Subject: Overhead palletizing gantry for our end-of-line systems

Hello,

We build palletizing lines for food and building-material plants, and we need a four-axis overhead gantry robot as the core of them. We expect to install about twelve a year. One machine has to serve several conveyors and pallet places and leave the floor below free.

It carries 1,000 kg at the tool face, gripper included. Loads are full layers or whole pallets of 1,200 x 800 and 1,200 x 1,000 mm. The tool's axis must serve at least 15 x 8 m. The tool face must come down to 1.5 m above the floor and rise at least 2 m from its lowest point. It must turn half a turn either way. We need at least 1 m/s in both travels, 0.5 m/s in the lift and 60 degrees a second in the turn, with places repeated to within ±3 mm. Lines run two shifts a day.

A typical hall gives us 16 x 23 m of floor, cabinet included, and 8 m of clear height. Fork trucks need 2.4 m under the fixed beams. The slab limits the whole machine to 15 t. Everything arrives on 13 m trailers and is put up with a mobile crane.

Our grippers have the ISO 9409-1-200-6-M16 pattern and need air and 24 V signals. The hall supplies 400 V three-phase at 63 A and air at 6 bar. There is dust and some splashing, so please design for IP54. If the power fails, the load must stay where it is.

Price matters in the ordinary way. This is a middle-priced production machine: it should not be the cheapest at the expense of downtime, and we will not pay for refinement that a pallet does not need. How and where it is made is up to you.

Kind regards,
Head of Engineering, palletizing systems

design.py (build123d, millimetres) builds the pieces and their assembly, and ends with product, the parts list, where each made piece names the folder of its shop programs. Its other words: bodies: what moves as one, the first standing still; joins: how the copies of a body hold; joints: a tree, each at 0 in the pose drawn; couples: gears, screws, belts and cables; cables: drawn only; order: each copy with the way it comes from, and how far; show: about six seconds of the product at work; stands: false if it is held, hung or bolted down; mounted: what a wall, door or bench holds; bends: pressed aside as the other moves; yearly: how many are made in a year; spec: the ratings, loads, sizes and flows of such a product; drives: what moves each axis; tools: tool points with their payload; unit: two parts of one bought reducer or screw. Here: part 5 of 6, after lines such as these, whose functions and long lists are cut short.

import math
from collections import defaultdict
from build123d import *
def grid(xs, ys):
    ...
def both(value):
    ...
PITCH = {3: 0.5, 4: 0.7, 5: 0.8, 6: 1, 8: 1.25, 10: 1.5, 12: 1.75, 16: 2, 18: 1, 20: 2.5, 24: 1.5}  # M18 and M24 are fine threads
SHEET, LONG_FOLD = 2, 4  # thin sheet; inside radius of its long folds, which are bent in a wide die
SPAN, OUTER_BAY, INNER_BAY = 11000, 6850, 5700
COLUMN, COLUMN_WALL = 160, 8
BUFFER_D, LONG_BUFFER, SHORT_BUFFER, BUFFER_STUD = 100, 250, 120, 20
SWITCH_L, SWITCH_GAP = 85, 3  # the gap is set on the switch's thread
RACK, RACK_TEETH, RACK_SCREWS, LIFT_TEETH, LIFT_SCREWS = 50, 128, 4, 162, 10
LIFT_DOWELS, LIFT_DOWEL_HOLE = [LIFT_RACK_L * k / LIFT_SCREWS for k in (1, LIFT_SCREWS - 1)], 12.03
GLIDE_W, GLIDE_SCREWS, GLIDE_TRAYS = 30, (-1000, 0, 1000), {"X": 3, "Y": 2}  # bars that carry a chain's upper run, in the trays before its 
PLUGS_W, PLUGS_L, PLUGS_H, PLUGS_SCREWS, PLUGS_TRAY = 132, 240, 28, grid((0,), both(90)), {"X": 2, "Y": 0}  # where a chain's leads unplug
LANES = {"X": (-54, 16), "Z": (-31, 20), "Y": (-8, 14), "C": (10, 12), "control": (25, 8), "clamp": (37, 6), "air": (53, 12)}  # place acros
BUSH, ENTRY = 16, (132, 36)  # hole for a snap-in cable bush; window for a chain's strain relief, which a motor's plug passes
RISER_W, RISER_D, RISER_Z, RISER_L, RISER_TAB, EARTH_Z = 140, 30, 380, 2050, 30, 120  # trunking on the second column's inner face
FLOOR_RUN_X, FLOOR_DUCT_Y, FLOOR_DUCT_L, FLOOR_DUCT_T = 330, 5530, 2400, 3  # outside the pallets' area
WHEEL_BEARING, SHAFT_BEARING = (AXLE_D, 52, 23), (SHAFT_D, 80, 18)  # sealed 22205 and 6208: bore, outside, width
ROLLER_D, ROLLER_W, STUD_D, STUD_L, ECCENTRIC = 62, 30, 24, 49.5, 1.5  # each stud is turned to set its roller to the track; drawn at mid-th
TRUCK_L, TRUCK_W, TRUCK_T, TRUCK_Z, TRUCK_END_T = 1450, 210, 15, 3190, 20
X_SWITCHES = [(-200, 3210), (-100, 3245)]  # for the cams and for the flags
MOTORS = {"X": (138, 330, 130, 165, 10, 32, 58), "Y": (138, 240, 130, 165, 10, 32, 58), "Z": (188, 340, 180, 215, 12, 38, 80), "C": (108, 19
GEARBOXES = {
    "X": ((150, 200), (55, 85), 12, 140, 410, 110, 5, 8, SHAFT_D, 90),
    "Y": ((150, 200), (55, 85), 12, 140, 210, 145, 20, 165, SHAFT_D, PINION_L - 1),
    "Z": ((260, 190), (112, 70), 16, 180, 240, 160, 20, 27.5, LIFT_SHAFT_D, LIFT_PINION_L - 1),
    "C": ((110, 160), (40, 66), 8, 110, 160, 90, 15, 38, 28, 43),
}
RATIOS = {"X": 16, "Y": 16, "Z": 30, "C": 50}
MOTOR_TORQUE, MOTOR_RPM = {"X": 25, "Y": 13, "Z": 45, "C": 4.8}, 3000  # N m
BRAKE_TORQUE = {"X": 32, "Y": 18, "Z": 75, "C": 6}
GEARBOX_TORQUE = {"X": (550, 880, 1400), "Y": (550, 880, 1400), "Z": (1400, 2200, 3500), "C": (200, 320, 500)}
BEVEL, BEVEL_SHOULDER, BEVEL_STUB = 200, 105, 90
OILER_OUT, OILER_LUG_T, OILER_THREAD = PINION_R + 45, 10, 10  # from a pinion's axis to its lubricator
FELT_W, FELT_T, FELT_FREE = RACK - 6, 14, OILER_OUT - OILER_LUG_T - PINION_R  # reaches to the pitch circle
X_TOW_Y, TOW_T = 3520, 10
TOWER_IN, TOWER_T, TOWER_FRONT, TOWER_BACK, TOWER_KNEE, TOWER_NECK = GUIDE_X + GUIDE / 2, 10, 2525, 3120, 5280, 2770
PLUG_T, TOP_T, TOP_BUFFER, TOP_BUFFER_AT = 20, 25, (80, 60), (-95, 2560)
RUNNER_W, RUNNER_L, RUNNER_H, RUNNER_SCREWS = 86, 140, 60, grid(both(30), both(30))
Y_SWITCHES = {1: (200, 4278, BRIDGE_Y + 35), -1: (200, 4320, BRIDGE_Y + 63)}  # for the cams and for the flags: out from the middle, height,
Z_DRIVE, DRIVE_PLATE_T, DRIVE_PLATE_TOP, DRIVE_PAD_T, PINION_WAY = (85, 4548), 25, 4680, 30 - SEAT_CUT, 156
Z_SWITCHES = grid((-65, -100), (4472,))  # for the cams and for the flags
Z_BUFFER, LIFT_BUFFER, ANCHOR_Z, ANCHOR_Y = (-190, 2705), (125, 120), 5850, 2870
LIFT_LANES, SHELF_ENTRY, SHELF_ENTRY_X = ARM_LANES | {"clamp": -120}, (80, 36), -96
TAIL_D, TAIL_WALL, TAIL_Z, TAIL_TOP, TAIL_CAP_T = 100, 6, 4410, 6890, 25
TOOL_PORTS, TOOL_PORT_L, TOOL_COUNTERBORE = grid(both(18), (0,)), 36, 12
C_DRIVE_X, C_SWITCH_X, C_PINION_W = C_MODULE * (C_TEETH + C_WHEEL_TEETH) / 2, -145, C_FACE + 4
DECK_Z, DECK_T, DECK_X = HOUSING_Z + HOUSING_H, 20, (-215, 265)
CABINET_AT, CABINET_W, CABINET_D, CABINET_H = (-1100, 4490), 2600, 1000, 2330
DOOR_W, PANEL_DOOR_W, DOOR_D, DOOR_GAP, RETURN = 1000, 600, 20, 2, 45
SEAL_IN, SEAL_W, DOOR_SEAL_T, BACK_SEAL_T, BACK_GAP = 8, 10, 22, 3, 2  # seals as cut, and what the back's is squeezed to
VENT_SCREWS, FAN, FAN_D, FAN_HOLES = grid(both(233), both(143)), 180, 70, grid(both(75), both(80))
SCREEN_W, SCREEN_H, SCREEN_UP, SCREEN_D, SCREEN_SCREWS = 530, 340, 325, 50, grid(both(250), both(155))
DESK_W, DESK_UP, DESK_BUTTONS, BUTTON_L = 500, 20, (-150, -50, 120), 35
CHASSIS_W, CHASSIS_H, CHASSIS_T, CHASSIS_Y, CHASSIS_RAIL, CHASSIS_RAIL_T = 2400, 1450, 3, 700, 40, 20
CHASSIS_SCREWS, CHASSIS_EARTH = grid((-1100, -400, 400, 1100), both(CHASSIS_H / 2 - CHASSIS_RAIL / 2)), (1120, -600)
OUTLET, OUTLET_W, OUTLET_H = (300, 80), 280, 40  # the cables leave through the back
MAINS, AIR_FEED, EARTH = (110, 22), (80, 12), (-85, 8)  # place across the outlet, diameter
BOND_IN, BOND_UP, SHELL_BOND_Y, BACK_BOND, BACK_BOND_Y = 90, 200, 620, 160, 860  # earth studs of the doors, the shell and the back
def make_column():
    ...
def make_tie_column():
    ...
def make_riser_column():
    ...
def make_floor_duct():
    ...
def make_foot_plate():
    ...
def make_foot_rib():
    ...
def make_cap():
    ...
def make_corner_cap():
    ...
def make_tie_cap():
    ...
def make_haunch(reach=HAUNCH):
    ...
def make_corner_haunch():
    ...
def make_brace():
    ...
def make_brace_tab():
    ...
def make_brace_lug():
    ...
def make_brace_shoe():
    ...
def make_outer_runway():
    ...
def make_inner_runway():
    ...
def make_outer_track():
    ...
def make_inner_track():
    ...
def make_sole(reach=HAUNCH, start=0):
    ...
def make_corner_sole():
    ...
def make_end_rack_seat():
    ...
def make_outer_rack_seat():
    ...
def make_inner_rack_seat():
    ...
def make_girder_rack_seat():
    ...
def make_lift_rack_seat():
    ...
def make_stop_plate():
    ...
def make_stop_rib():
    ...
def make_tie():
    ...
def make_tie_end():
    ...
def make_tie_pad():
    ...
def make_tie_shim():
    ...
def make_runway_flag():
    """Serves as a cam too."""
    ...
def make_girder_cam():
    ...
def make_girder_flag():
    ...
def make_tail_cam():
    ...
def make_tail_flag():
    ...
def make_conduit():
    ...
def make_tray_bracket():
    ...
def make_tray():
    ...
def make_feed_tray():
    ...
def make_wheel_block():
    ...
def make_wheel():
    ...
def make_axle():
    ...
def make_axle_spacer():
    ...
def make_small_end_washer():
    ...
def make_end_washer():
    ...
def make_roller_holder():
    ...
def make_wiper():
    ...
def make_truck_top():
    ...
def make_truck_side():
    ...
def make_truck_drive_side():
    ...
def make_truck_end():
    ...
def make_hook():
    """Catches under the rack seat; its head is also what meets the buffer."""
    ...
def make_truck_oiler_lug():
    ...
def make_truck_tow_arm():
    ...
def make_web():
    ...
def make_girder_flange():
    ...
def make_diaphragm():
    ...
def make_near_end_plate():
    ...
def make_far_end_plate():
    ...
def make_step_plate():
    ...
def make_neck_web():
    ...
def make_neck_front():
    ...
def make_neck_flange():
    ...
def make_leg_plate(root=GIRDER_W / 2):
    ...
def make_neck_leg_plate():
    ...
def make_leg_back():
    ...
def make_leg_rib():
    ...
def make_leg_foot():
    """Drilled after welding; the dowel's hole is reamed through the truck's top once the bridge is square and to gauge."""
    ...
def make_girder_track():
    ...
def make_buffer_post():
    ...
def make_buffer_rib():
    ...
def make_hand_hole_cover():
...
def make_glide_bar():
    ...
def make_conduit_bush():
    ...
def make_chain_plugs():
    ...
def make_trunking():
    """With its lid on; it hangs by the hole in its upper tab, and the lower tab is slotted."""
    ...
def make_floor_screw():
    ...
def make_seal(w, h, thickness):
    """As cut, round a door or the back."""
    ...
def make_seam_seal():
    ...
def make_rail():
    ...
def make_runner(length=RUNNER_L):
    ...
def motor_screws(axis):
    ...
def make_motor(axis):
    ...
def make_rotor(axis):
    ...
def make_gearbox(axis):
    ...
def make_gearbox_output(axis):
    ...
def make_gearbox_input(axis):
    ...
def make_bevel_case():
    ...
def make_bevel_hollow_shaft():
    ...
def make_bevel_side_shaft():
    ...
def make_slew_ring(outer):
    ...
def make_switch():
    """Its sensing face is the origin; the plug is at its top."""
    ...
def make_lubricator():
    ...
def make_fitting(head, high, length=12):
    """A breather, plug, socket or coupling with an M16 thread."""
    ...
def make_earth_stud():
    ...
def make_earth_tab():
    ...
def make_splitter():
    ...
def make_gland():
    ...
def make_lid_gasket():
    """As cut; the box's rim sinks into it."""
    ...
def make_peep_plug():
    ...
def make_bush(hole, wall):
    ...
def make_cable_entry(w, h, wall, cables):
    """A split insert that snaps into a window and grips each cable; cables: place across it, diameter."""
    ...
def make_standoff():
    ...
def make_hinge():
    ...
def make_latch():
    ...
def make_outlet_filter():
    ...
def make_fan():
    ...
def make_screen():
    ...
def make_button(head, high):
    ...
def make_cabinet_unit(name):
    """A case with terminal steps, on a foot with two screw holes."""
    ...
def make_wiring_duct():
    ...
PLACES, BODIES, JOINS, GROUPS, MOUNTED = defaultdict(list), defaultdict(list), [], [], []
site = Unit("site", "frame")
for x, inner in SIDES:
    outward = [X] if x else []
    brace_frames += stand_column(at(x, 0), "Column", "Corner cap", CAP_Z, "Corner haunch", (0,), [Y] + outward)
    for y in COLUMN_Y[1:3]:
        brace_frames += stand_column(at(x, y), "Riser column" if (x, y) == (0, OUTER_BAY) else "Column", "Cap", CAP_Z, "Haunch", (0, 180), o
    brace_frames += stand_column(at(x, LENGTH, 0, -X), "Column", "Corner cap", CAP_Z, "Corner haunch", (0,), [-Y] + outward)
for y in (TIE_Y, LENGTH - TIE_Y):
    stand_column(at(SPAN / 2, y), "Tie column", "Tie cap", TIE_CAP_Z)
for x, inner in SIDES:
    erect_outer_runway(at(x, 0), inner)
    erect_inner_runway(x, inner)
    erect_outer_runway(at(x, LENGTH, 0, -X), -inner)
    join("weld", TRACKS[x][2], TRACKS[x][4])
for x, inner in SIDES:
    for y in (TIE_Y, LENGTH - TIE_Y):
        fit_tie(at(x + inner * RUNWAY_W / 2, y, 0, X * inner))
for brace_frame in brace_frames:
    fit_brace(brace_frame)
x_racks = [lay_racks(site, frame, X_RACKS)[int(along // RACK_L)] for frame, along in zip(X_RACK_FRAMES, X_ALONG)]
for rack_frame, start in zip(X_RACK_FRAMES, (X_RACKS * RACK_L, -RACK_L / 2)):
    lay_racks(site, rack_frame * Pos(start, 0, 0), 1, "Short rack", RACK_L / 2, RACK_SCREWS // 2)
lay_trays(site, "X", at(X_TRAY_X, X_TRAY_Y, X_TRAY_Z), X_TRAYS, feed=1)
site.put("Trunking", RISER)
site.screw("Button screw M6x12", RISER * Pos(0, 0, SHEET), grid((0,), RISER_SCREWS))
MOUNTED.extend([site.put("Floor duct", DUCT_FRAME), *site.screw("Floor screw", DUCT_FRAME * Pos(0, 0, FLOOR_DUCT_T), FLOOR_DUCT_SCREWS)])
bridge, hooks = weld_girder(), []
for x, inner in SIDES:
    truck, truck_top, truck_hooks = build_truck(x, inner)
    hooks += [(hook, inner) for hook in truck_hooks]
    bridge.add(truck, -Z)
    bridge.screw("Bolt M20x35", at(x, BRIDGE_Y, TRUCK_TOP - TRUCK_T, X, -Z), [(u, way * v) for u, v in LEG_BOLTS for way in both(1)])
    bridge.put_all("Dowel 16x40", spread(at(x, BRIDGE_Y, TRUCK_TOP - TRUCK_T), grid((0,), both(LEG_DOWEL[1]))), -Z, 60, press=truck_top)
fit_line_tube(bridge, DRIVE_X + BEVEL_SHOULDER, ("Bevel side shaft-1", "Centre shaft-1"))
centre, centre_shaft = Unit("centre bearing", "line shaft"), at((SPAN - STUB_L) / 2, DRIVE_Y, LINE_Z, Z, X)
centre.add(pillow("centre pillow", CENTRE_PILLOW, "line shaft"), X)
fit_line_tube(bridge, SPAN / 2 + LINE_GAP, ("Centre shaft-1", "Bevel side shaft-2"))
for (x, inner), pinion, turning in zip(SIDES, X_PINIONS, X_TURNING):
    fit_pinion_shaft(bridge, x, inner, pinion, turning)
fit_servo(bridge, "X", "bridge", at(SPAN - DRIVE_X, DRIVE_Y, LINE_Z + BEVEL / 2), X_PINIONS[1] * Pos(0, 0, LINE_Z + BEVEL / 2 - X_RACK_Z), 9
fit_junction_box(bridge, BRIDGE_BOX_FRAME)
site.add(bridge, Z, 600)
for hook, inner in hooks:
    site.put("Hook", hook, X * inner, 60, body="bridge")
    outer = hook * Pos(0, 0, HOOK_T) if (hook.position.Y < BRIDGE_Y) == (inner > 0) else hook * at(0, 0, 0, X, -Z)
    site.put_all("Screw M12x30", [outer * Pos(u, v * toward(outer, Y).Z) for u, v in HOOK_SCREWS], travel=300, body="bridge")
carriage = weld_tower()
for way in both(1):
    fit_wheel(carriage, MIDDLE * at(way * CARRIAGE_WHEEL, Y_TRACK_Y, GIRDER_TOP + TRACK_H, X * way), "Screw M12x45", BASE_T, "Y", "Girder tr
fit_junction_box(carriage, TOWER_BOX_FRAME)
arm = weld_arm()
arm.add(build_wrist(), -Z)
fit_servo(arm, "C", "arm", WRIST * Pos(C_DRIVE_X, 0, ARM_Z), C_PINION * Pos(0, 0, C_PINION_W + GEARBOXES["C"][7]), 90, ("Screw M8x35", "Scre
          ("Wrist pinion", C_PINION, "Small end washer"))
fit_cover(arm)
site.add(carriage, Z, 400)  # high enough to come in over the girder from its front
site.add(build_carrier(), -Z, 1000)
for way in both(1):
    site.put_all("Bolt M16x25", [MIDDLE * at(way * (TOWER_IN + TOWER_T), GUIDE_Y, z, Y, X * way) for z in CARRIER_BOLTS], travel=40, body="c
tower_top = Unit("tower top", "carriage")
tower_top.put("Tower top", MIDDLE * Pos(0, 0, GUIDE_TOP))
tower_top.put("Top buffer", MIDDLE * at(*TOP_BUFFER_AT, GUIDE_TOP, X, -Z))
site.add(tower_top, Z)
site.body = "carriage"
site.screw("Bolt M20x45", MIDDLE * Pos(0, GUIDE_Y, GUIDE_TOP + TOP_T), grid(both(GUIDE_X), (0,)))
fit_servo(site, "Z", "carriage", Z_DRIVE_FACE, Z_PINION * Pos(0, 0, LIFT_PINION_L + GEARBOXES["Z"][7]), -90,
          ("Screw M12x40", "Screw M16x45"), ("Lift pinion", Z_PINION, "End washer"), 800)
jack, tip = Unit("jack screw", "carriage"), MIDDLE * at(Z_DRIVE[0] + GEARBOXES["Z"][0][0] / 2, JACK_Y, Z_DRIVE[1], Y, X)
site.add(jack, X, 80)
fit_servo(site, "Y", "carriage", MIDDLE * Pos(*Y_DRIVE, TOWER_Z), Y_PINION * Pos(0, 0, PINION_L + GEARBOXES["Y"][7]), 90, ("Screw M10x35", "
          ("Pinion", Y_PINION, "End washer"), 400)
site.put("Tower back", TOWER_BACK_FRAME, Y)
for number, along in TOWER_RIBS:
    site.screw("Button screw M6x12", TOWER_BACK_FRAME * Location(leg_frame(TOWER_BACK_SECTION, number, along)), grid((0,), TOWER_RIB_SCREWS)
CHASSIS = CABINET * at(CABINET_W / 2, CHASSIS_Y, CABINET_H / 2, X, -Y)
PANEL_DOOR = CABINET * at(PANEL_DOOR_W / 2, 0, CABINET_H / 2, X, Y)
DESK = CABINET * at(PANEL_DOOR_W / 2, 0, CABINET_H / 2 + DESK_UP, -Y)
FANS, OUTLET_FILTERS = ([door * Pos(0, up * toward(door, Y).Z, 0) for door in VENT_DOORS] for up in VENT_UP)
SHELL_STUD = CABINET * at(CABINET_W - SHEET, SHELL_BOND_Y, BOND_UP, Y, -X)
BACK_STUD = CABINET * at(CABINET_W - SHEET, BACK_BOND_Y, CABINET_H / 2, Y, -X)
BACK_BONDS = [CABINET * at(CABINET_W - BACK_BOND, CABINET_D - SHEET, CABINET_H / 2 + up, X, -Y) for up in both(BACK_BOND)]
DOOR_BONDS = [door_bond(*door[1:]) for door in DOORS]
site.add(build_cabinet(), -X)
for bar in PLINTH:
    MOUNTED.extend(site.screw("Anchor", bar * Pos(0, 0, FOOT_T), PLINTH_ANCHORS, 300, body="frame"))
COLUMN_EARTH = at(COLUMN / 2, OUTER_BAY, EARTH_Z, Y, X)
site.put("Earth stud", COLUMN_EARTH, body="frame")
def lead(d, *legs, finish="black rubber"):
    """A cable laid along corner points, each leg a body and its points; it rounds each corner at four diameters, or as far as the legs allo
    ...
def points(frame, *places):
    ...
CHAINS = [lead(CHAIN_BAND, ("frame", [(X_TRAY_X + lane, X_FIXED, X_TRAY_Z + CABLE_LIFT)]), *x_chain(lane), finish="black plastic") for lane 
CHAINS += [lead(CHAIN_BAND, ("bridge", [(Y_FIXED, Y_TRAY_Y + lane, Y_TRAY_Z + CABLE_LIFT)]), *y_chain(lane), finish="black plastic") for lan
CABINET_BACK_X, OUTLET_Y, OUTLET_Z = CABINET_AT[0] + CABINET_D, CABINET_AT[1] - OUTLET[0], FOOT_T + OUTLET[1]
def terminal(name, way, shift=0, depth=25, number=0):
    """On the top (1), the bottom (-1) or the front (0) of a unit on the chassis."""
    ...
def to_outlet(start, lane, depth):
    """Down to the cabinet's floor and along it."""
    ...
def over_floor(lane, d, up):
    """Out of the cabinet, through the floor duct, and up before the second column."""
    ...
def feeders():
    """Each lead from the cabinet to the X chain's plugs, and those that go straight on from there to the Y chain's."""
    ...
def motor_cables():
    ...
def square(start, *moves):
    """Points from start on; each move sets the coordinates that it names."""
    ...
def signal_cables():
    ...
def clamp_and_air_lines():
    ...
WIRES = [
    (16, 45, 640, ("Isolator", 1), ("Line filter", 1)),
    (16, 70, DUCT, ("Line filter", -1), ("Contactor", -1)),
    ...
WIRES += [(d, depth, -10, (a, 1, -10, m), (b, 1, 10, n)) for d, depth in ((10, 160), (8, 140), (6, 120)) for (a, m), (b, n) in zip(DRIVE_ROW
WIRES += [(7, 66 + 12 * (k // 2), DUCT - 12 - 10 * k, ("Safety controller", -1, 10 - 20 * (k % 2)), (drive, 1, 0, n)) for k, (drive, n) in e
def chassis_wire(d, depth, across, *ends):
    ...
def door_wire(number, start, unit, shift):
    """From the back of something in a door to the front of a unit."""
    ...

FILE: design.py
def cabinet_cables():
    buttons = [points(DESK * Location(DESK_FACE), (0, along, -BUTTON_L), (0, along, -BUTTON_L - 10)) for along in DESK_BUTTONS]
    doors = [(buttons[0], "Terminal strip", -160), (buttons[1], "Terminal strip", -120), (buttons[2], "Safety controller", 0),
             (points(PANEL_DOOR, (0, -SCREEN_UP, SCREEN_D)), "Industrial PC", 0), *[(points(fan, (0, 0, FAN_D)), "Terminal strip", 120 + 40 * k) for k, fan in enumerate(FANS)],
             (points(PANEL_DOOR, (150, -SCREEN_UP, SCREEN_D)), "Terminal strip", -80)]
    cables = [chassis_wire(*wire) for wire in WIRES] + [door_wire(number, *door) for number, door in enumerate(doors)]
    for (lane, d), depth, start, finish in ((MAINS, -5, points(CHASSIS, terminal("Isolator", 1, 50, 52)[:1] + (450, 52), (1190, 450, 52)), "black rubber"),
                                            (AIR_FEED, 30, points(CHASSIS, terminal("Air service unit", -1, -40, 55)), "blue plastic")):
        floor = square(start, {"z": 400}, {"x": CHASSIS.position.X - depth, "z": 250}, {"z": OUTLET_Z}, {"y": OUTLET_Y - lane}, {"x": CABINET_BACK_X + 120}, {"z": 0})  # from conduits in the hall's floor
        cables.append(lead(d, ("frame", floor), finish=finish))
    stud, (lane, d) = (*CHASSIS_EARTH, 14), EARTH
    bond = [(FLOOR_RUN_X / 2, OUTER_BAY, EARTH_Z), *points(COLUMN_EARTH, (0, 0, 14))]
    cables.append(lead(d, ("frame", to_outlet(stud, lane, 110 - lane) + over_floor(lane, d, EARTH_Z) + bond), finish="green plastic"))
    cables.append(lead(d, ("frame", points(CHASSIS, terminal("Isolator", 0), (*terminal("Isolator", 0)[:2], 150), (stud[0] - 80, stud[1], 150), (stud[0] - 80, stud[1], 8),
                                           (stud[0] - 5, stud[1], 8))), finish="green plastic"))
    bonds = [points(door, (0, 0, 14), (0, 0, 120)) + points(jamb, (0, 0, 100), (0, 0, 14)) for door, jamb in DOOR_BONDS]
    bonds += [points(tab, (0, 0, 14), (0, 0, CABINET_D - SHEET - BACK_BOND_Y)) + points(BACK_STUD, (0, 0, 70), (0, 0, 14)) for tab in BACK_BONDS]
    out = CHASSIS_Y - SHELL_BOND_Y
    bonds.append(points(SHELL_STUD, (0, 0, 14)) + points(CHASSIS, *[(stud[0], y, z) for y, z in ((BOND_UP - CABINET_H / 2, out), (stud[1] - 60, out), (stud[1] - 45, 8), (stud[1] - 5, 8))]))
    cables += [lead(5, ("frame", bond), finish="green plastic") for bond in bonds]
    return cables


CABLES = feeders() + motor_cables() + signal_cables() + clamp_and_air_lines() + cabinet_cables() + CHAINS


# ================================================================ The product
S355, DC01, GALVANISED, C45 = "structural steel S355", "steel DC01", "galvanised steel DX51D", "steel C45"
ALLOY, CASE_STEEL, WEAR_STEEL, ALUMINIUM = "alloy steel 42CrMo4", "case-hardening steel 16MnCr5", "wear steel 450 HB", "aluminium 6061-T6"
FRAME_GREY, YELLOW, BLACK, BLACKENED = "#3c3d3c paint", "#dcb012 paint", "#1d1d1f paint", "blackened steel"
PALE_GREY, DARK_RED, CABINET_GREY = "#bdbdbd paint", "#360a08 paint", "#d6d6d4 paint"
MOTOR_NAMES = {axis: f"servo motor 400 V {torque * math.pi / 10:.1f} kW, {torque} Nm, with {BRAKE_TORQUE[axis]} Nm holding brake and safety-rated absolute encoder" for axis, torque in MOTOR_TORQUE.items()}
GEARBOX_NAMES = {axis: "sealed planetary gearbox {}:1, size {}, {} Nm, {} Nm peak, {} Nm emergency stop".format(ratio, GEARBOXES[axis][3], *GEARBOX_TORQUE[axis]) for axis, ratio in RATIOS.items()}


def made(folder, material, finish):
    return {"folder": folder, "material": material, "finish": finish}


def standard(name):
    return {"bought": name, "finish": BLACKENED}


def bought(name, grams, finish, threads=None):
    return {"bought": name, "grams": grams, "finish": finish} | ({"threads": threads} if threads else {})


def thread(male, d, start, end):
    return {"male": male, "d": d, "pitch": PITCH[d], "from": list(start), "to": list(end)}


def stud(d, length):
    return [thread(True, d, (0, 0, 0), (0, 0, -length))]


def holes(points, d, z0, z1):
    return [thread(False, d, (x, y, z0), (x, y, z1)) for x, y in points]


def motor_threads(axis):
    return holes(motor_screws(axis), MOTORS[axis][4], GEARBOXES[axis][4], GEARBOXES[axis][4] - 25)


def centre_thread(axis):
    end = -GEARBOXES[axis][7] - GEARBOXES[axis][9]
    return holes([(0, 0)], 12, end, end + 28)


def copies(name, piece):
    return [place * piece for place in PLACES[name]]


BEVEL_THREADS = [hole for way in both(1) for hole in holes(gearbox_screws("X"), 12, way * BEVEL / 2, way * (BEVEL / 2 - 25))]
RUNNER_THREADS = [thread(False, 10, (x, RUNNER_H, z), (x, RUNNER_H - 18, z)) for x, z in RUNNER_SCREWS]
SWITCH_THREADS = {"Truck drive side": holes(X_SWITCHES, 18, 0, TRUCK_T), "Drive plate": holes(Z_SWITCHES, 18, 0, DRIVE_PLATE_T),
                  "Striker gusset": holes([Y_SWITCHES[1][:2]], 18, 0, TOWER_T), "Long striker gusset": holes([Y_SWITCHES[-1][:2]], 18, 0, TOWER_T),
                  "Wrist deck": holes([(C_SWITCH_X, 0)], 18, 0, DECK_T)}

PIECES = {
    "Column": made("column", S355, FRAME_GREY),
    "Tie column": made("tie_column", S355, FRAME_GREY),
    "Riser column": made("riser_column", S355, FRAME_GREY),
    "Foot plate": made("foot_plate", S355, FRAME_GREY),
    "Foot rib": made("foot_rib", S355, FRAME_GREY),
    "Cap": made("cap", S355, FRAME_GREY),
    "Corner cap": made("corner_cap", S355, FRAME_GREY),
    "Tie cap": made("tie_cap", S355, FRAME_GREY),
    "Haunch": made("haunch", S355, FRAME_GREY),
    "Corner haunch": made("corner_haunch", S355, FRAME_GREY),
    "Brace": made("brace", S355, FRAME_GREY),
    "Brace tab": made("brace_tab", S355, FRAME_GREY),
    "Brace lug": made("brace_lug", S355, FRAME_GREY),
    "Brace shoe": made("brace_shoe", S355, FRAME_GREY),
    "Outer runway": made("outer_runway", S355, FRAME_GREY),
    "Inner runway": made("inner_runway", S355, FRAME_GREY),
    "Sole": made("sole", S355, FRAME_GREY),
    "Corner sole": made("corner_sole", S355, FRAME_GREY),
    "End rack seat": made("end_rack_seat", S355, FRAME_GREY),
    "Outer rack seat": made("outer_rack_seat", S355, FRAME_GREY),
    "Inner rack seat": made("inner_rack_seat", S355, FRAME_GREY),
    "Stop plate": made("stop_plate", S355, FRAME_GREY),
    "Stop rib": made("stop_rib", S355, FRAME_GREY),
    "Tie": made("tie", S355, FRAME_GREY),
    "Tie end": made("tie_end", S355, FRAME_GREY),
    "Tie pad": made("tie_pad", S355, FRAME_GREY),
    "Tie shim": made("tie_shim", S355, FRAME_GREY),
    "Tray bracket": made("tray_bracket", S355, FRAME_GREY),
    "Outer track": made("outer_track", WEAR_STEEL, "#6b6c6e paint"),
    "Inner track": made("inner_track", WEAR_STEEL, "#6b6c6e paint"),
    "Runway flag": made("runway_flag", S355, FRAME_GREY),
    "Tray": made("tray", GALVANISED, "zinc steel"),
    "Feed tray": made("feed_tray", GALVANISED, "zinc steel"),
    "Floor duct": made("floor_duct", GALVANISED, "zinc steel"),
    "Web": made("web", S355, YELLOW),
    "Girder flange": made("girder_flange", S355, YELLOW),
    "Diaphragm": made("diaphragm", S355, YELLOW),
    "Near end plate": made("near_end_plate", S355, YELLOW),
    "Step plate": made("step_plate", S355, YELLOW),
    "Neck web": made("neck_web", S355, YELLOW),
    "Neck front": made("neck_front", S355, YELLOW),
    "Neck flange": made("neck_flange", S355, YELLOW),
    "Far end plate": made("far_end_plate", S355, YELLOW),
    "Leg plate": made("leg_plate", S355, YELLOW),
    "Neck leg plate": made("neck_leg_plate", S355, YELLOW),
    "Leg foot": made("leg_foot", S355, YELLOW),
    "Leg back": made("leg_back", S355, YELLOW),
    "Leg rib": made("leg_rib", S355, YELLOW),
    "Drive shelf": made("drive_shelf", S355, YELLOW),
    "Shelf gusset": made("shelf_gusset", S355, YELLOW),
    "Girder rack seat": made("girder_rack_seat", S355, YELLOW),
    "Pillow pad": made("pillow_pad", S355, YELLOW),
    "Box bar": made("box_bar", S355, YELLOW),
    "Girder track": made("girder_track", WEAR_STEEL, YELLOW),
    "Girder tray bracket": made("tray_bracket", S355, YELLOW),
    "Conduit": made("conduit", S355, YELLOW),
    "Girder flag": made("girder_flag", S355, YELLOW),
    "Girder cam": made("girder_cam", S355, YELLOW),
    "Hand hole cover": made("hand_hole_cover", ALUMINIUM, "#6e1410 paint"),
    "Buffer post": made("buffer_post", S355, BLACK),
    "Buffer rib": made("buffer_rib", S355, BLACK),
    "Truck top": made("truck_top", S355, BLACK),
    "Truck side": made("truck_side", S355, BLACK),
    "Truck drive side": made("truck_drive_side", S355, BLACK) | {"threads": SWITCH_THREADS["Truck drive side"]},
    "Truck end": made("truck_end", S355, BLACK),
    "Truck oiler lug": made("truck_oiler_lug", S355, BLACK),
    "Truck tow arm": made("truck_tow_arm", S355, BLACK),
    "Hook": made("hook", S355, BLACK),
    "Wheel block": made("wheel_block", S355, BLACKENED),
    "Roller holder": made("roller_holder", S355, BLACKENED),
    "Pillow block": made("pillow_block", S355, BLACKENED),
    "Wheel": made("wheel", ALLOY, BLACKENED),
    "Axle": made("axle", ALLOY, BLACKENED),
    "Axle spacer": made("axle_spacer", C45, BLACKENED),
    "Shaft spacer": made("shaft_spacer", C45, BLACKENED),
    "Pinion shaft": made("pinion_shaft", C45, BLACKENED),
    "Centre shaft": made("centre_shaft", C45, BLACKENED),
    "Small end washer": made("small_end_washer", S355, BLACKENED),
    "End washer": made("end_washer", S355, BLACKENED),
    "Bearing retainer": made("bearing_retainer", S355, BLACKENED),
    "Pillow shim": made("pillow_shim", S355, BLACKENED),
    "Wiper": made("wiper", "rubber NBR", "black rubber"),
    "Line tube": made("line_tube", S355, BLACK),
    "Line hub": made("line_hub", S355, BLACK),
    "Pinion": made("pinion", CASE_STEEL, BLACKENED),
    "Lift pinion": made("lift_pinion", CASE_STEEL, BLACKENED),
    "Wrist pinion": made("wrist_pinion", CASE_STEEL, BLACKENED),
    "Tower base": made("tower_base", S355, YELLOW),
    "Tower side": made("tower_side", S355, YELLOW),
    "Tower top": made("tower_top", S355, YELLOW),
    "Drive plate": made("drive_plate", S355, YELLOW) | {"threads": SWITCH_THREADS["Drive plate"]},
    "Drive pad": made("drive_pad", S355, YELLOW),
    "Lift oiler lug": made("lift_oiler_lug", S355, YELLOW),
    "Cable shelf": made("cable_shelf", S355, YELLOW),
    "Tower rib": made("tower_rib", S355, YELLOW),
    "Carriage tow arm": made("carriage_tow_arm", S355, YELLOW),
    "Striker": made("striker", S355, BLACK),
    "Striker gusset": made("striker_gusset", S355, BLACK) | {"threads": SWITCH_THREADS["Striker gusset"]},
    "Long striker gusset": made("long_striker_gusset", S355, BLACK) | {"threads": SWITCH_THREADS["Long striker gusset"]},
    "Left guide tube": made("left_guide_tube", S355, BLACK),
    "Right guide tube": made("right_guide_tube", S355, BLACK),
    "Tube plug": made("tube_plug", S355, BLACK),
    "Guide rib": made("guide_rib", S355, BLACK),
    "Keeper bar": made("keeper_bar", S355, BLACK),
    "Carrier pad": made("carrier_pad", S355, BLACK),
    "Carrier cheek": made("carrier_cheek", S355, BLACK),
    "Tower back": made("tower_back", DC01, YELLOW),
    "Junction box": made("junction_box", DC01, YELLOW),
    "Box corner": made("box_corner", S355, YELLOW),
    "Box lid": made("box_lid", DC01, YELLOW),
    "Sensor board": made("sensor_board", "FR4", "green plastic"),
    "Arm tube": made("arm_tube", S355, PALE_GREY),
    "Wrist deck": made("wrist_deck", S355, PALE_GREY) | {"threads": SWITCH_THREADS["Wrist deck"]},
    "Head floor": made("head_floor", S355, PALE_GREY),

    "Head side": made("head_side", S355, PALE_GREY),
    "Slide plate": made("slide_plate", S355, PALE_GREY),
    "Head underside": made("head_underside", S355, PALE_GREY),
    "Head front": made("head_front", S355, PALE_GREY),
    "Tail": made("tail", S355, DARK_RED),
    "Crossbar": made("crossbar", S355, DARK_RED),
    "Lift rack seat": made("lift_rack_seat", S355, DARK_RED),
    "Tail cap": made("tail_cap", WEAR_STEEL, DARK_RED),
    "Tail flag": made("tail_flag", S355, DARK_RED),
    "Tail cam": made("tail_cam", S355, DARK_RED),
    "Cover roof": made("cover_roof", DC01, PALE_GREY),
    "Wrist cover": made("wrist_cover", DC01, PALE_GREY),
    "Cover back": made("cover_back", DC01, PALE_GREY),
    "Cover floor": made("cover_floor", DC01, PALE_GREY),
    "Oval grille": made("oval_grille", DC01, FRAME_GREY),
    "Wrist housing": made("wrist_housing", S355, BLACKENED),
    "Wrist wheel": made("wrist_wheel", ALLOY, BLACKENED),
    "Tool flange": made("tool_flange", C45, BLACKENED),
    "Cabinet side": made("cabinet_side", DC01, CABINET_GREY),
    "Cabinet roof": made("cabinet_roof", DC01, CABINET_GREY),
    "Cabinet back": made("cabinet_back", DC01, CABINET_GREY),
    "Outlet back": made("outlet_back", DC01, CABINET_GREY),
    "Panel door": made("panel_door", DC01, CABINET_GREY),
    "Vent door": made("vent_door", DC01, CABINET_GREY),
    "Desk": made("desk", DC01, CABINET_GREY),
    "Desk end": made("desk_end", DC01, CABINET_GREY),
    "Door post": made("door_post", S355, CABINET_GREY),
    "Chassis rail": made("chassis_rail", S355, CABINET_GREY),
    "Plinth bar": made("plinth_bar", S355, CABINET_GREY),
    "Door stiffener": made("door_stiffener", S355, CABINET_GREY),
    "Vent grille": made("vent_grille", DC01, "#8e8e8c paint"),
    "Chassis": made("chassis", GALVANISED, "zinc steel"),
    "Lock nut M20": standard("ISO7040 M20"),
    "Clinch nut M4": {"bought": "CLINCH M4"},
    "Clinch nut M5": {"bought": "CLINCH M5"},
    "Clinch nut M6": {"bought": "CLINCH M6"},
    "Roller nut": standard("ISO4035 M24x1.5"),
    "Nut M4": {"bought": "ISO4032 M4"},
    "Nut M12": standard("ISO4032 M12"),
    "Gland nut": {"bought": "ISO4035 M16x1.5"},
    "Gland": {"bought": "GLAND M16"},
    "Gland plug": bought("sealed blanking plug M16 x 1.5", 5, "grey plastic", [stud(16, 10)[0] | {"pitch": 1.5}]),
    "Lid gasket": bought("self-adhesive foam gasket 10 x 5", 12, "black rubber") | {"material": "EPDM foam"},
    "Seam seal": bought("self-adhesive foam gasket 10 x 3, 2.6 m", 12, "black rubber") | {"material": "EPDM foam"},
    "Back seal": bought("self-adhesive foam gasket 10 x 3, 9.8 m", 45, "black rubber") | {"material": "EPDM foam"},
    "Panel door seal": bought("hollow door seal 10 x 22, frame for a door of 600", 530, "black rubber") | {"material": "rubber EPDM"},
    "Vent door seal": bought("hollow door seal 10 x 22, frame for a door of 1000", 600, "black rubber") | {"material": "rubber EPDM"},
    "Standoff": {"bought": "STANDOFF M3x12"},
    "Dowel 16x40": {"bought": "ISO2338 16x40"},
    "Dowel 12x60": {"bought": "ISO2338 12x60"},
    "Dowel 10x30": {"bought": "ISO2338 10x30"},
    "Anchor": bought("bonded anchor M20 with nut and washer", 220, BLACKENED),
    "Floor screw": bought("concrete anchor screw 8 x 50", 11, "zinc steel"),
    "Earth stud": bought("earth stud M6 with lug and lock washer", 11, "brass", stud(6, 8)),
    "Earth tab": bought("weld-on earth tab with M6 stud, lug, lock washer and nut", 32, "zinc steel") | {"material": "mild steel S235"},
    "Key": bought("parallel key DIN 6885 A 12 x 8 x 80", 58, "steel"),
    "Shrink disc": bought("shrink disc 75 x 138, clamp for shaft 55, 2500 Nm", 1700, "steel"),
    "Coupling": bought("steel disc coupling with clamp hubs, bores 40, 800 Nm, 1 degree", 6200, "steel"),
    "Circlip": bought("circlip DIN 472 52 x 2", 8, BLACKENED) | {"material": "spring steel", "flexible": True},
    "Long buffer": bought("cellular polyurethane buffer 100 x 250, M16 stud", 1500, "#3a3636 plastic", stud(16, BUFFER_STUD)),
    "Short buffer": bought("cellular polyurethane buffer 100 x 120, M16 stud", 800, "black plastic", stud(16, BUFFER_STUD)),
    "Lift buffer": bought("crane buffer 125 x 120, 100 kN, M16 stud", 1900, "black plastic", stud(16, BUFFER_STUD)),
    "Top buffer": bought("cellular polyurethane buffer 80 x 60, 40 stroke, M12 stud", 350, "black plastic", stud(12, BUFFER_STUD)),
    "Rack": bought("hardened gear rack, module 5, 50 x 50 x 2011", 34000, BLACKENED) | {"material": C45},
    "Short rack": bought("hardened gear rack, module 5, 50 x 50 x 1005", 17000, BLACKENED) | {"material": C45},
    "Lift rack": bought("hardened gear rack, module 5, 50 x 50 x 2545", 42600, BLACKENED) | {"material": C45},
    "Guide roller": bought("sealed cam follower 62 with eccentric stud M24 x 1.5, throw 1.5", 820, BLACKENED, stud(STUD_D, STUD_L)),
    "Wheel bearing inner ring": bought("sealed spherical roller bearing BS2-2205-2RS, 25 x 52 x 23", 80, "steel"),
    "Wheel bearing outer ring": bought("sealed spherical roller bearing BS2-2205-2RS, 25 x 52 x 23", 140, "steel"),
    "Shaft bearing inner ring": bought("sealed ball bearing 6208-2RS, 40 x 80 x 18", 130, "steel"),
    "Shaft bearing outer ring": bought("sealed ball bearing 6208-2RS, 40 x 80 x 18", 240, "steel"),
    "Wrist bearing inner ring": bought("sealed crossed roller bearing RU 228, 160 x 295 x 35", 4800, "steel"),
    "Wrist bearing outer ring": bought("sealed crossed roller bearing RU 228, 160 x 295 x 35", 6600, "steel"),
    "Rail": bought("hardened profile rail, size 45 x 4095", 39900, BLACKENED),
    "Runner": bought("sealed linear ball runner block, size 45", 2600, BLACKENED, RUNNER_THREADS),
    "Rail clamp": bought("spring-applied rail clamp 12 kN, size 45, released by 24 V", 4200, BLACKENED, RUNNER_THREADS),
    "X motor": bought(MOTOR_NAMES["X"], 15000, BLACK),
    "X rotor": bought(MOTOR_NAMES["X"], 5000, "steel"),
    "X gearbox": bought(GEARBOX_NAMES["X"], 23000, BLACK, motor_threads("X")),
    "X gearbox output": bought(GEARBOX_NAMES["X"], 3500, "steel", centre_thread("X")),
    "X gearbox input": bought(GEARBOX_NAMES["X"], 1200, "steel"),
    "Y motor": bought(MOTOR_NAMES["Y"], 9000, BLACK),
    "Y rotor": bought(MOTOR_NAMES["Y"], 3200, "steel"),
    "Y gearbox": bought(GEARBOX_NAMES["Y"], 18000, BLACK, motor_threads("Y")),
    "Y gearbox output": bought(GEARBOX_NAMES["Y"], 5000, "steel", centre_thread("Y")),
    "Y gearbox input": bought(GEARBOX_NAMES["Y"], 1000, "steel"),
    "Z motor": bought(MOTOR_NAMES["Z"], 30000, BLACK),
    "Z rotor": bought(MOTOR_NAMES["Z"], 10000, "steel"),
    "Z gearbox": bought(GEARBOX_NAMES["Z"], 33000, BLACK, motor_threads("Z")),
    "Z gearbox output": bought(GEARBOX_NAMES["Z"], 6500, "steel", centre_thread("Z")),
    "Z gearbox input": bought(GEARBOX_NAMES["Z"], 2000, "steel"),
    "C motor": bought(MOTOR_NAMES["C"], 5200, BLACK),
    "C rotor": bought(MOTOR_NAMES["C"], 1600, "steel"),
    "C gearbox": bought(GEARBOX_NAMES["C"], 7500, BLACK, motor_threads("C")),
    "C gearbox output": bought(GEARBOX_NAMES["C"], 1500, "steel", centre_thread("C")),
    "C gearbox input": bought(GEARBOX_NAMES["C"], 500, "steel"),
    "Bevel gearbox": bought("spiral bevel gearbox 1:1, size 200, hollow shaft 40, 700 Nm, 1100 Nm peak", 32000, BLACK, BEVEL_THREADS),
    "Bevel hollow shaft": bought("spiral bevel gearbox 1:1, size 200, hollow shaft 40, 700 Nm, 1100 Nm peak", 4000, "steel"),
    "Bevel side shaft": bought("spiral bevel gearbox 1:1, size 200, hollow shaft 40, 700 Nm, 1100 Nm peak", 3500, "steel"),
    "Limit switch": bought("inductive limit switch M18 x 1, normally closed, 5 mm range, 24 V, with M12 plug", 60, "black plastic", [thread(True, 18, (0, 0, 0), (0, 0, SWITCH_L - 12))]),
    "Switch nut": bought("lock nut M18 x 1", 7, BLACKENED, [thread(False, 18, (0, 0, 0), (0, 0, 4))]),
    "Lubricator": bought("grease lubricator 125 ml, M10", 260, "black plastic", stud(OILER_THREAD, 14)),
    "Oiler felt": bought(f"felt wiper for open gears, {FELT_FREE:.0f} long when free", 6, "grey felt") | {"material": "felt"},
    "Breather": bought("breather plug M16", 30, "zinc steel", stud(16, 12)),
    "Tool socket": bought("panel socket M12, 8 poles, 24 V, M16 thread", 45, "zinc steel", stud(16, TOOL_PORT_L)),
    "Air coupling": bought("bulkhead air coupling for 12 mm hose, M16", 55, "brass", stud(16, TOOL_PORT_L)),
    "Signal splitter": bought("M12 signal splitter, 2 ports, 24 V", 70, "black plastic"),
    "Peep plug": bought("snap-in blanking plug 50", 12, "black plastic") | {"material": "LDPE"},
    "Cable bush 10": bought("snap-in cable grommet for hole 10", 1, "black plastic") | {"material": "PA6"},
    "Cable bush 16": bought("snap-in cable grommet for hole 16", 2, "black plastic") | {"material": "PA6"},
    "Cable sleeve": bought("snap-in sleeve grommet 16 x 100", 8, "black plastic") | {"material": "PA6"},
    "Strain relief": bought("split grommet and cord grip for 7 cables", 50, "black rubber") | {"material": "TPE"},
    "Shelf strain relief": bought("split grommet and cord grip for 4 cables", 25, "black rubber") | {"material": "TPE"},
    "Cable entry": bought("split grommet and cord grip for 10 cables, IP54", 95, "black rubber") | {"material": "TPE"},
    "Trunking": bought("steel cable trunking 140 x 30 with clip-on lid", 6500, FRAME_GREY),
    "Conduit bush": bought("ribbed tube insert 50 x 50 with grommet for a 16 mm cable", 35, "black plastic"),
    "Chain plugs": bought("keyed plug and socket connectors for 6 leads, 400 V 30 A, and an air coupling, in a holder", 1400, "black plastic", holes(PLUGS_SCREWS, 6, 0, 16)),
    "Glide bar": bought("glide bar for energy chain, PE-UHMW, 30 x 32 x 2398, with M6 inserts", 2200, "black plastic", holes(grid((0,), GLIDE_SCREWS), 6, 0, 16)) | {"material": "HDPE"},
    "Hinge": bought("concealed weld-on door hinge", 130, "steel", [thread(False, 6, (0, 0, DOOR_D), (0, 0, DOOR_D - 15))]) | {"material": "mild steel S235"},
    "Latch": bought("captive screw latch M8", 35, "zinc steel", stud(8, DOOR_D + 12)),
    "Fan": bought("filter fan 180, 24 V 20 W, 250 m3/h, IP54", 1300, "black plastic", holes(FAN_HOLES, 4, 0, 14)),
    "Outlet filter": bought("outlet filter, IP54", 450, "black plastic", holes(FAN_HOLES, 4, 0, 14)),
    "Operator panel": bought("touch panel 21 inch, 24 V 40 W", 7000, "#22262a plastic", holes(SCREEN_SCREWS, 5, 0, 14)),
    "Start button": bought("push button 22 mm, 24 V, green", 40, "green plastic") | {"material": "PA6"},
    "Reset button": bought("push button 22 mm, 24 V, yellow", 40, "yellow plastic") | {"material": "PA6"},
    "Stop button": bought("emergency stop button 22 mm, two channels, 24 V", 70, "red plastic") | {"material": "PA6"},
    "Isolator": bought("main switch 400 V 63 A with 50 A fuses", 1200, "grey plastic"),
    "Line filter": bought("line filter 400 V 55 A", 4500, "grey plastic"),
    "Contactor": bought("safety contactor 400 V 65 A, coil 24 V", 1100, "grey plastic"),
    "Supply module": bought("regenerative servo supply module 400 V 30 kW", 14000, "black plastic"),
    "Brake resistor": bought("braking resistor 500 W, 25 kW peak, with thermal switch", 9000, "grey plastic"),
    "Lift drive": bought("servo drive 30 A, 60 A peak, with safe torque off, safe speed, safe position and brake output", 10000, "black plastic"),
    "Travel drive": bought("servo drive 18 A, 36 A peak, with safe torque off, safe speed, safe position and brake output", 6500, "black plastic"),
    "Wrist drive": bought("servo drive 5 A, 10 A peak, with safe torque off, safe speed, safe position and brake output", 4500, "black plastic"),
    "Control supply": bought("power supply 400 V to 24 V 40 A", 2200, "grey plastic"),
    "Safety controller": bought("safety controller 24 V with 16 inputs, 12 outputs and safe bus", 500, "yellow plastic"),
    "Industrial PC": bought("fanless industrial PC 24 V 60 W", 3200, "grey plastic"),
    "Terminal strip": bought("fused terminal strip, 48 ways", 900, "grey plastic"),
    "Air service unit": bought("air filter, regulator and dump valve, 6 bar", 1600, "grey plastic"),
    "Wiring duct": bought("slotted wiring duct 100 x 100 x 2200", 1800, "grey plastic"),
    "Bolt M12x30": standard("ISO4017 M12x30"),
    "Bolt M12x40": standard("ISO4017 M12x40"),
    "Bolt M12x70": standard("ISO4017 M12x70"),
    "Bolt M16x25": standard("ISO4017 M16x25"),
    "Bolt M16x40": standard("ISO4017 M16x40"),
    "Bolt M20x45": standard("ISO4017 M20x45"),
    "Bolt M20x35": standard("ISO4017 M20x35"),
    "Bolt M20x40": standard("ISO4017 M20x40"),
    "Bolt M20x50": standard("ISO4017 M20x50"),
    "Button screw M3x6": {"bought": "ISO7380 M3x6"},
    "Button screw M4x8": {"bought": "ISO7380 M4x8"},
    "Button screw M4x10": {"bought": "ISO7380 M4x10"},
    "Button screw M5x10": {"bought": "ISO7380 M5x10"},
    "Button screw M6x12": {"bought": "ISO7380 M6x12"},
    "Button screw M6x16": {"bought": "ISO7380 M6x16"},
    "Button screw M8x16": {"bought": "ISO7380 M8x16"},
    "Screw M5x12": standard("ISO4762 M5x12"),
    "Screw M6x16": standard("ISO4762 M6x16"),
    "Screw M8x30": standard("ISO4762 M8x30"),
    "Screw M8x35": standard("ISO4762 M8x35"),
    "Screw M10x16": standard("ISO4762 M10x16"),
    "Screw M10x35": standard("ISO4762 M10x35"),
    "Screw M10x50": standard("ISO4762 M10x50"),
    "Screw M10x80": standard("ISO4762 M10x80"),
    "Screw M12x30": standard("ISO4762 M12x30"),
    "Screw M12x35": standard("ISO4762 M12x35"),
    "Screw M12x40": standard("ISO4762 M12x40"),
    "Screw M12x45": standard("ISO4762 M12x45"),
    "Screw M12x55": standard("ISO4762 M12x55"),
    "Screw M16x45": standard("ISO4762 M16x45"),
}

if __name__ == "__main__":
    assembly = Compound(children=[
        *copies("Column", make_column()),  # Column
        *copies("Tie column", make_tie_column()),  # Tie column
        *copies("Riser column", make_riser_column()),  # Riser column
        *copies("Foot plate", make_foot_plate()),  # Foot plate
        *copies("Foot rib", make_foot_rib()),  # Foot rib
        *copies("Cap", make_cap()),  # Cap
        *copies("Corner cap", make_corner_cap()),  # Corner cap
        *copies("Tie cap", make_tie_cap()),  # Tie cap
        *copies("Haunch", make_haunch()),  # Haunch
        *copies("Corner haunch", make_corner_haunch()),  # Corner haunch
        *copies("Brace", make_brace()),  # Brace
        *copies("Brace tab", make_brace_tab()),  # Brace tab
        *copies("Brace lug", make_brace_lug()),  # Brace lug
        *copies("Brace shoe", make_brace_shoe()),  # Brace shoe
        *copies("Outer runway", make_outer_runway()),  # Outer runway
        *copies("Inner runway", make_inner_runway()),  # Inner runway
        *copies("Sole", make_sole()),  # Sole
        *copies("Corner sole", make_corner_sole()),  # Corner sole
        *copies("End rack seat", make_end_rack_seat()),  # End rack seat
        *copies("Outer rack seat", make_outer_rack_seat()),  # Outer rack seat
        *copies("Inner rack seat", make_inner_rack_seat()),  # Inner rack seat
        *copies("Stop plate", make_stop_plate()),  # Stop plate
        *copies("Stop rib", make_stop_rib()),  # Stop rib
        *copies("Tie", make_tie()),  # Tie
        *copies("Tie end", make_tie_end()),  # Tie end
        *copies("Tie pad", make_tie_pad()),  # Tie pad
        *copies("Tie shim", make_tie_shim()),  # Tie shim
        *copies("Tray bracket", make_tray_bracket()),  # Tray bracket
        *copies("Outer track", make_outer_track()),  # Outer track
        *copies("Inner track", make_inner_track()),  # Inner track
        *copies("Runway flag", make_runway_flag()),  # Runway flag
        *copies("Tray", make_tray()),  # Tray
        *copies("Feed tray", make_feed_tray()),  # Feed tray
        *copies("Floor duct", make_floor_duct()),  # Floor duct
        *copies("Web", make_web()),  # Web
        *copies("Girder flange", make_girder_flange()),  # Girder flange
        *copies("Diaphragm", make_diaphragm()),  # Diaphragm
        *copies("Near end plate", make_near_end_plate()),  # Near end plate
        *copies("Step plate", make_step_plate()),  # Step plate
        *copies("Neck web", make_neck_web()),  # Neck web
        *copies("Neck front", make_neck_front()),  # Neck front
        *copies("Neck flange", make_neck_flange()),  # Neck flange
        *copies("Far end plate", make_far_end_plate()),  # Far end plate
        *copies("Leg plate", make_leg_plate()),  # Leg plate
        *copies("Neck leg plate", make_neck_leg_plate()),  # Neck leg plate
        *copies("Leg foot", make_leg_foot()),  # Leg foot
        *copies("Leg back", make_leg_back()),  # Leg back
        *copies("Leg rib", make_leg_rib()),  # Leg rib
        *copies("Drive shelf", make_drive_shelf()),  # Drive shelf
        *copies("Shelf gusset", make_shelf_gusset()),  # Shelf gusset
        *copies("Girder rack seat", make_girder_rack_seat()),  # Girder rack seat
        *copies("Pillow pad", make_pillow_pad()),  # Pillow pad
        *copies("Box bar", make_box_bar()),  # Box bar
        *copies("Girder track", make_girder_track()),  # Girder track
        *copies("Girder tray bracket", make_tray_bracket()),  # Girder tray bracket
        *copies("Conduit", make_conduit()),  # Conduit
        *copies("Girder flag", make_girder_flag()),  # Girder flag
        *copies("Girder cam", make_girder_cam()),  # Girder cam
        *copies("Hand hole cover", make_hand_hole_cover()),  # Hand hole cover
        *copies("Buffer post", make_buffer_post()),  # Buffer post
        *copies("Buffer rib", make_buffer_rib()),  # Buffer rib
        *copies("Truck top", make_truck_top()),  # Truck top
        *copies("Truck side", make_truck_side()),  # Truck side
        *copies("Truck drive side", make_truck_drive_side()),  # Truck drive side
        *copies("Truck end", make_truck_end()),  # Truck end
        *copies("Truck oiler lug", make_truck_oiler_lug()),  # Truck oiler lug
        *copies("Truck tow arm", make_truck_tow_arm()),  # Truck tow arm
        *copies("Hook", make_hook()),  # Hook
        *copies("Wheel block", make_wheel_block()),  # Wheel block
        *copies("Roller holder", make_roller_holder()),  # Roller holder
        *copies("Pillow block", make_pillow_block()),  # Pillow block
        *copies("Wheel", make_wheel()),  # Wheel
        *copies("Axle", make_axle()),  # Axle
        *copies("Axle spacer", make_axle_spacer()),  # Axle spacer
        *copies("Shaft spacer", make_shaft_spacer()),  # Shaft spacer
        *copies("Pinion shaft", make_pinion_shaft()),  # Pinion shaft
        *copies("Centre shaft", make_centre_shaft()),  # Centre shaft
        *copies("Small end washer", make_small_end_washer()),  # Small end washer
        *copies("End washer", make_end_washer()),  # End washer
        *copies("Bearing retainer", make_bearing_retainer()),  # Bearing retainer
        *copies("Pillow shim", make_pillow_shim()),  # Pillow shim
        *copies("Wiper", make_wiper()),  # Wiper
        *copies("Line tube", make_line_tube()),  # Line tube
        *copies("Line hub", make_line_hub()),  # Line hub
        *copies("Pinion", make_pinion()),  # Pinion
        *copies("Lift pinion", make_lift_pinion()),  # Lift pinion
        *copies("Wrist pinion", make_wrist_pinion()),  # Wrist pinion
        *copies("Tower base", make_tower_base()),  # Tower base
        *copies("Tower side", make_tower_side()),  # Tower side
        *copies("Tower top", make_tower_top()),  # Tower top
        *copies("Drive plate", make_drive_plate()),  # Drive plate
        *copies("Drive pad", make_drive_pad()),  # Drive pad
        *copies("Lift oiler lug", make_lift_oiler_lug()),  # Lift oiler lug
        *copies("Cable shelf", make_cable_shelf()),  # Cable shelf
        *copies("Tower rib", make_tower_rib()),  # Tower rib
        *copies("Carriage tow arm", make_carriage_tow_arm()),  # Carriage tow arm
        *copies("Striker", make_striker()),  # Striker
        *copies("Striker gusset", make_striker_gusset()),  # Striker gusset
        *copies("Long striker gusset", make_long_striker_gusset()),  # Long striker gusset
        *copies("Left guide tube", make_left_guide_tube()),  # Left guide tube
        *copies("Right guide tube", make_right_guide_tube()),  # Right guide tube
        *copies("Tube plug", make_tube_plug()),  # Tube plug
        *copies("Guide rib", make_guide_rib()),  # Guide rib
        *copies("Keeper bar", make_keeper_bar()),  # Keeper bar
        *copies("Carrier pad", make_carrier_pad()),  # Carrier pad
        *copies("Carrier cheek", make_carrier_cheek()),  # Carrier cheek
        *copies("Tower back", make_tower_back()),  # Tower back
        *copies("Junction box", make_junction_box()),  # Junction box
        *copies("Box corner", make_box_corner()),  # Box corner
        *copies("Box lid", make_box_lid()),  # Box lid
        *copies("Sensor board", make_sensor_board()),  # Sensor board
        *copies("Arm tube", make_arm_tube()),  # Arm tube
        *copies("Wrist deck", make_wrist_deck()),  # Wrist deck
        *copies("Head floor", make_head_floor()),  # Head floor
        *copies("Head side", make_head_side()),  # Head side
        *copies("Slide plate", make_slide_plate()),  # Slide plate
        *copies("Head underside", make_head_underside()),  # Head underside
        *copies("Head front", make_head_front()),  # Head front
        *copies("Tail", make_tail()),  # Tail
        *copies("Crossbar", make_crossbar()),  # Crossbar
        *copies("Lift rack seat", make_lift_rack_seat()),  # Lift rack seat
        *copies("Tail cap", make_tail_cap()),  # Tail cap
        *copies("Tail flag", make_tail_flag()),  # Tail flag
        *copies("Tail cam", make_tail_cam()),  # Tail cam
        *copies("Cover roof", make_cover_roof()),  # Cover roof
        *copies("Wrist cover", make_wrist_cover()),  # Wrist cover
        *copies("Cover back", make_cover_back()),  # Cover back
        *copies("Cover floor", make_cover_floor()),  # Cover floor
        *copies("Oval grille", make_oval_grille()),  # Oval grille
        *copies("Wrist housing", make_wrist_housing()),  # Wrist housing
        *copies("Wrist wheel", make_wrist_wheel()),  # Wrist wheel
        *copies("Tool flange", make_tool_flange()),  # Tool flange
        *copies("Cabinet side", make_cabinet_side()),  # Cabinet side
        *copies("Cabinet roof", make_cabinet_roof()),  # Cabinet roof
        *copies("Cabinet back", make_cabinet_back()),  # Cabinet back
        *copies("Outlet back", make_outlet_back()),  # Outlet back
        *copies("Panel door", make_panel_door()),  # Panel door
        *copies("Vent door", make_vent_door()),  # Vent door
        *copies("Desk", make_desk()),  # Desk
        *copies("Desk end", make_desk_end()),  # Desk end
        *copies("Door post", make_door_post()),  # Door post
        *copies("Chassis rail", make_chassis_rail()),  # Chassis rail
        *copies("Plinth bar", make_plinth_bar()),  # Plinth bar
        *copies("Door stiffener", make_door_stiffener()),  # Door stiffener
        *copies("Vent grille", make_vent_grille()),  # Vent grille
        *copies("Chassis", make_chassis()),  # Chassis
        *copies("Lock nut M20", make_lock_nut()),  # Lock nut M20
        *copies("Clinch nut M4", make_clinch_nut(4, 7.9, 2)),  # Clinch nut M4
        *copies("Clinch nut M5", make_clinch_nut(5, 8.7, 2)),  # Clinch nut M5
        *copies("Clinch nut M6", make_clinch_nut(6, 11, 4)),  # Clinch nut M6
        *copies("Roller nut", make_nut(24, 36, 12)),  # Roller nut
        *copies("Nut M4", make_nut(4, 7, 3.2)),  # Nut M4
        *copies("Nut M12", make_nut(12, 18, 10.8)),  # Nut M12
        *copies("Gland nut", make_nut(16, 24, 8)),  # Gland nut
        *copies("Gland", make_gland()),  # Gland
        *copies("Gland plug", make_fitting(16, 8, 10)),  # Gland plug
        *copies("Lid gasket", make_lid_gasket()),  # Lid gasket
        *copies("Seam seal", make_seam_seal()),  # Seam seal
        *copies("Back seal", make_seal(CABINET_W, CABINET_H, BACK_SEAL_T)),  # Back seal
        *copies("Panel door seal", make_seal(PANEL_DOOR_W, CABINET_H, DOOR_SEAL_T)),  # Panel door seal
        *copies("Vent door seal", make_seal(DOOR_W, CABINET_H, DOOR_SEAL_T)),  # Vent door seal
        *copies("Standoff", make_standoff()),  # Standoff
        *copies("Dowel 16x40", make_dowel(16, 40)),  # Dowel 16x40
        *copies("Dowel 12x60", make_dowel(12, 60)),  # Dowel 12x60
        *copies("Dowel 10x30", make_dowel(10, 30)),  # Dowel 10x30
        *copies("Anchor", make_anchor()),  # Anchor
        *copies("Floor screw", make_floor_screw()),  # Floor screw
        *copies("Earth stud", make_earth_stud()),  # Earth stud
        *copies("Earth tab", make_earth_tab()),  # Earth tab
        *copies("Key", make_key()),  # Key
        *copies("Shrink disc", make_shrink_disc()),  # Shrink disc
        *copies("Coupling", make_coupling()),  # Coupling
        *copies("Circlip", make_circlip()),  # Circlip
        *copies("Long buffer", make_buffer(BUFFER_D, LONG_BUFFER, 16, BUFFER_STUD)),  # Long buffer
        *copies("Short buffer", make_buffer(BUFFER_D, SHORT_BUFFER, 16, BUFFER_STUD)),  # Short buffer
        *copies("Lift buffer", make_buffer(*LIFT_BUFFER, 16, BUFFER_STUD)),  # Lift buffer
        *copies("Top buffer", make_buffer(*TOP_BUFFER, 12, BUFFER_STUD)),  # Top buffer
        *copies("Rack", make_rack()),  # Rack
        *copies("Short rack", make_rack(RACK_TEETH // 2, RACK_SCREWS // 2)),  # Short rack
        *copies("Lift rack", make_rack(LIFT_TEETH, LIFT_SCREWS, LIFT_DOWELS)),  # Lift rack
        *copies("Guide roller", make_guide_roller()),  # Guide roller
        *copies("Wheel bearing inner ring", make_bearing_ring(WHEEL_BEARING, False)),  # Wheel bearing inner ring
        *copies("Wheel bearing outer ring", make_bearing_ring(WHEEL_BEARING, True)),  # Wheel bearing outer ring
        *copies("Shaft bearing inner ring", make_bearing_ring(SHAFT_BEARING, False)),  # Shaft bearing inner ring
        *copies("Shaft bearing outer ring", make_bearing_ring(SHAFT_BEARING, True)),  # Shaft bearing outer ring
        *copies("Wrist bearing inner ring", make_slew_ring(False)),  # Wrist bearing inner ring
        *copies("Wrist bearing outer ring", make_slew_ring(True)),  # Wrist bearing outer ring
        *copies("Rail", make_rail()),  # Rail
        *copies("Runner", make_runner()),  # Runner
        *copies("Rail clamp", make_runner(170)),  # Rail clamp
        *copies("X motor", make_motor("X")),  # X motor
        *copies("X rotor", make_rotor("X")),  # X rotor
        *copies("X gearbox", make_gearbox("X")),  # X gearbox
        *copies("X gearbox output", make_gearbox_output("X")),  # X gearbox output
        *copies("X gearbox input", make_gearbox_input("X")),  # X gearbox input
        *copies("Y motor", make_motor("Y")),  # Y motor
        *copies("Y rotor", make_rotor("Y")),  # Y rotor
        *copies("Y gearbox", make_gearbox("Y")),  # Y gearbox
        *copies("Y gearbox output", make_gearbox_output("Y")),  # Y gearbox output
        *copies("Y gearbox input", make_gearbox_input("Y")),  # Y gearbox input
        *copies("Z motor", make_motor("Z")),  # Z motor
        *copies("Z rotor", make_rotor("Z")),  # Z rotor
        *copies("Z gearbox", make_gearbox("Z")),  # Z gearbox
        *copies("Z gearbox output", make_gearbox_output("Z")),  # Z gearbox output
        *copies("Z gearbox input", make_gearbox_input("Z")),  # Z gearbox input
        *copies("C motor", make_motor("C")),  # C motor
        *copies("C rotor", make_rotor("C")),  # C rotor
        *copies("C gearbox", make_gearbox("C")),  # C gearbox
        *copies("C gearbox output", make_gearbox_output("C")),  # C gearbox output
        *copies("C gearbox input", make_gearbox_input("C")),  # C gearbox input
        *copies("Bevel gearbox", make_bevel_case()),  # Bevel gearbox
        *copies("Bevel hollow shaft", make_bevel_hollow_shaft()),  # Bevel hollow shaft
        *copies("Bevel side shaft", make_bevel_side_shaft()),  # Bevel side shaft
        *copies("Limit switch", make_switch()),  # Limit switch
        *copies("Switch nut", make_nut(18, 24, 4)),  # Switch nut
        *copies("Lubricator", make_lubricator()),  # Lubricator
        *copies("Oiler felt", make_oiler_felt()),  # Oiler felt
        *copies("Breather", make_fitting(16, 12)),  # Breather
        *copies("Tool socket", make_fitting(20, 22, TOOL_PORT_L)),  # Tool socket
        *copies("Air coupling", make_fitting(18, 22, TOOL_PORT_L)),  # Air coupling
        *copies("Signal splitter", make_splitter()),  # Signal splitter
        *copies("Peep plug", make_peep_plug()),  # Peep plug
        *copies("Cable bush 10", make_bush(10, TAIL_WALL)),  # Cable bush 10
        *copies("Cable bush 16", make_bush(16, COLUMN_WALL)),  # Cable bush 16
        *copies("Cable sleeve", make_bush(BUSH, TAIL_D)),  # Cable sleeve
        *copies("Strain relief", make_cable_entry(*ENTRY, TOW_T, LANES.values())),  # Strain relief
        *copies("Shelf strain relief", make_cable_entry(*SHELF_ENTRY, TOWER_T, [(x - SHELF_ENTRY_X, LANES[name][1]) for name, x in LIFT_LANES.items()])),  # Shelf strain relief
        *copies("Cable entry", make_cable_entry(OUTLET_W, OUTLET_H, SHEET, [*LANES.values(), MAINS, AIR_FEED, EARTH])),  # Cable entry
        *copies("Trunking", make_trunking()),  # Trunking
        *copies("Conduit bush", make_conduit_bush()),  # Conduit bush
        *copies("Chain plugs", make_chain_plugs()),  # Chain plugs
        *copies("Glide bar", make_glide_bar()),  # Glide bar
        *copies("Hinge", make_hinge()),  # Hinge
        *copies("Latch", make_latch()),  # Latch
        *copies("Fan", make_fan()),  # Fan
        *copies("Outlet filter", make_outlet_filter()),  # Outlet filter
        *copies("Operator panel", make_screen()),  # Operator panel
        *copies("Start button", make_button(29, 14)),  # Start button
        *copies("Reset button", make_button(29, 14)),  # Reset button
        *copies("Stop button", make_button(40, 35)),  # Stop button
        *copies("Isolator", make_cabinet_unit("Isolator")),  # Isolator
        *copies("Line filter", make_cabinet_unit("Line filter")),  # Line filter
        *copies("Contactor", make_cabinet_unit("Contactor")),  # Contactor
        *copies("Supply module", make_cabinet_unit("Supply module")),  # Supply module
        *copies("Brake resistor", make_cabinet_unit("Brake resistor")),  # Brake resistor
        *copies("Lift drive", make_cabinet_unit("Lift drive")),  # Lift drive
        *copies("Travel drive", make_cabinet_unit("Travel drive")),  # Travel drive
        *copies("Wrist drive", make_cabinet_unit("Wrist drive")),  # Wrist drive
        *copies("Control supply", make_cabinet_unit("Control supply")),  # Control supply
        *copies("Safety controller", make_cabinet_unit("Safety controller")),  # Safety controller
        *copies("Industrial PC", make_cabinet_unit("Industrial PC")),  # Industrial PC
        *copies("Terminal strip", make_cabinet_unit("Terminal strip")),  # Terminal strip
        *copies("Air service unit", make_cabinet_unit("Air service unit")),  # Air service unit
        *copies("Wiring duct", make_wiring_duct()),  # Wiring duct
        *copies("Bolt M12x30", make_bolt(12, 30)),  # Bolt M12x30
        *copies("Bolt M12x40", make_bolt(12, 40)),  # Bolt M12x40
        *copies("Bolt M12x70", make_bolt(12, 70)),  # Bolt M12x70
        *copies("Bolt M16x25", make_bolt(16, 25)),  # Bolt M16x25
        *copies("Bolt M16x40", make_bolt(16, 40)),  # Bolt M16x40
        *copies("Bolt M20x45", make_bolt(20, 45)),  # Bolt M20x45
        *copies("Bolt M20x35", make_bolt(20, 35)),  # Bolt M20x35
        *copies("Bolt M20x40", make_bolt(20, 40)),  # Bolt M20x40
        *copies("Bolt M20x50", make_bolt(20, 50)),  # Bolt M20x50
        *copies("Button screw M3x6", make_button_screw(3, 6)),  # Button screw M3x6
        *copies("Button screw M4x8", make_button_screw(4, 8)),  # Button screw M4x8
        *copies("Button screw M4x10", make_button_screw(4, 10)),  # Button screw M4x10
        *copies("Button screw M5x10", make_button_screw(5, 10)),  # Button screw M5x10
        *copies("Button screw M6x12", make_button_screw(6, 12)),  # Button screw M6x12
        *copies("Button screw M6x16", make_button_screw(6, 16)),  # Button screw M6x16
        *copies("Button screw M8x16", make_button_screw(8, 16)),  # Button screw M8x16
        *copies("Screw M5x12", make_cap_screw(5, 12)),  # Screw M5x12
        *copies("Screw M6x16", make_cap_screw(6, 16)),  # Screw M6x16
        *copies("Screw M8x30", make_cap_screw(8, 30)),  # Screw M8x30
        *copies("Screw M8x35", make_cap_screw(8, 35)),  # Screw M8x35
        *copies("Screw M10x16", make_cap_screw(10, 16)),  # Screw M10x16
        *copies("Screw M10x35", make_cap_screw(10, 35)),  # Screw M10x35
        *copies("Screw M10x50", make_cap_screw(10, 50)),  # Screw M10x50
        *copies("Screw M10x80", make_cap_screw(10, 80)),  # Screw M10x80
        *copies("Screw M12x30", make_cap_screw(12, 30)),  # Screw M12x30
        *copies("Screw M12x35", make_cap_screw(12, 35)),  # Screw M12x35
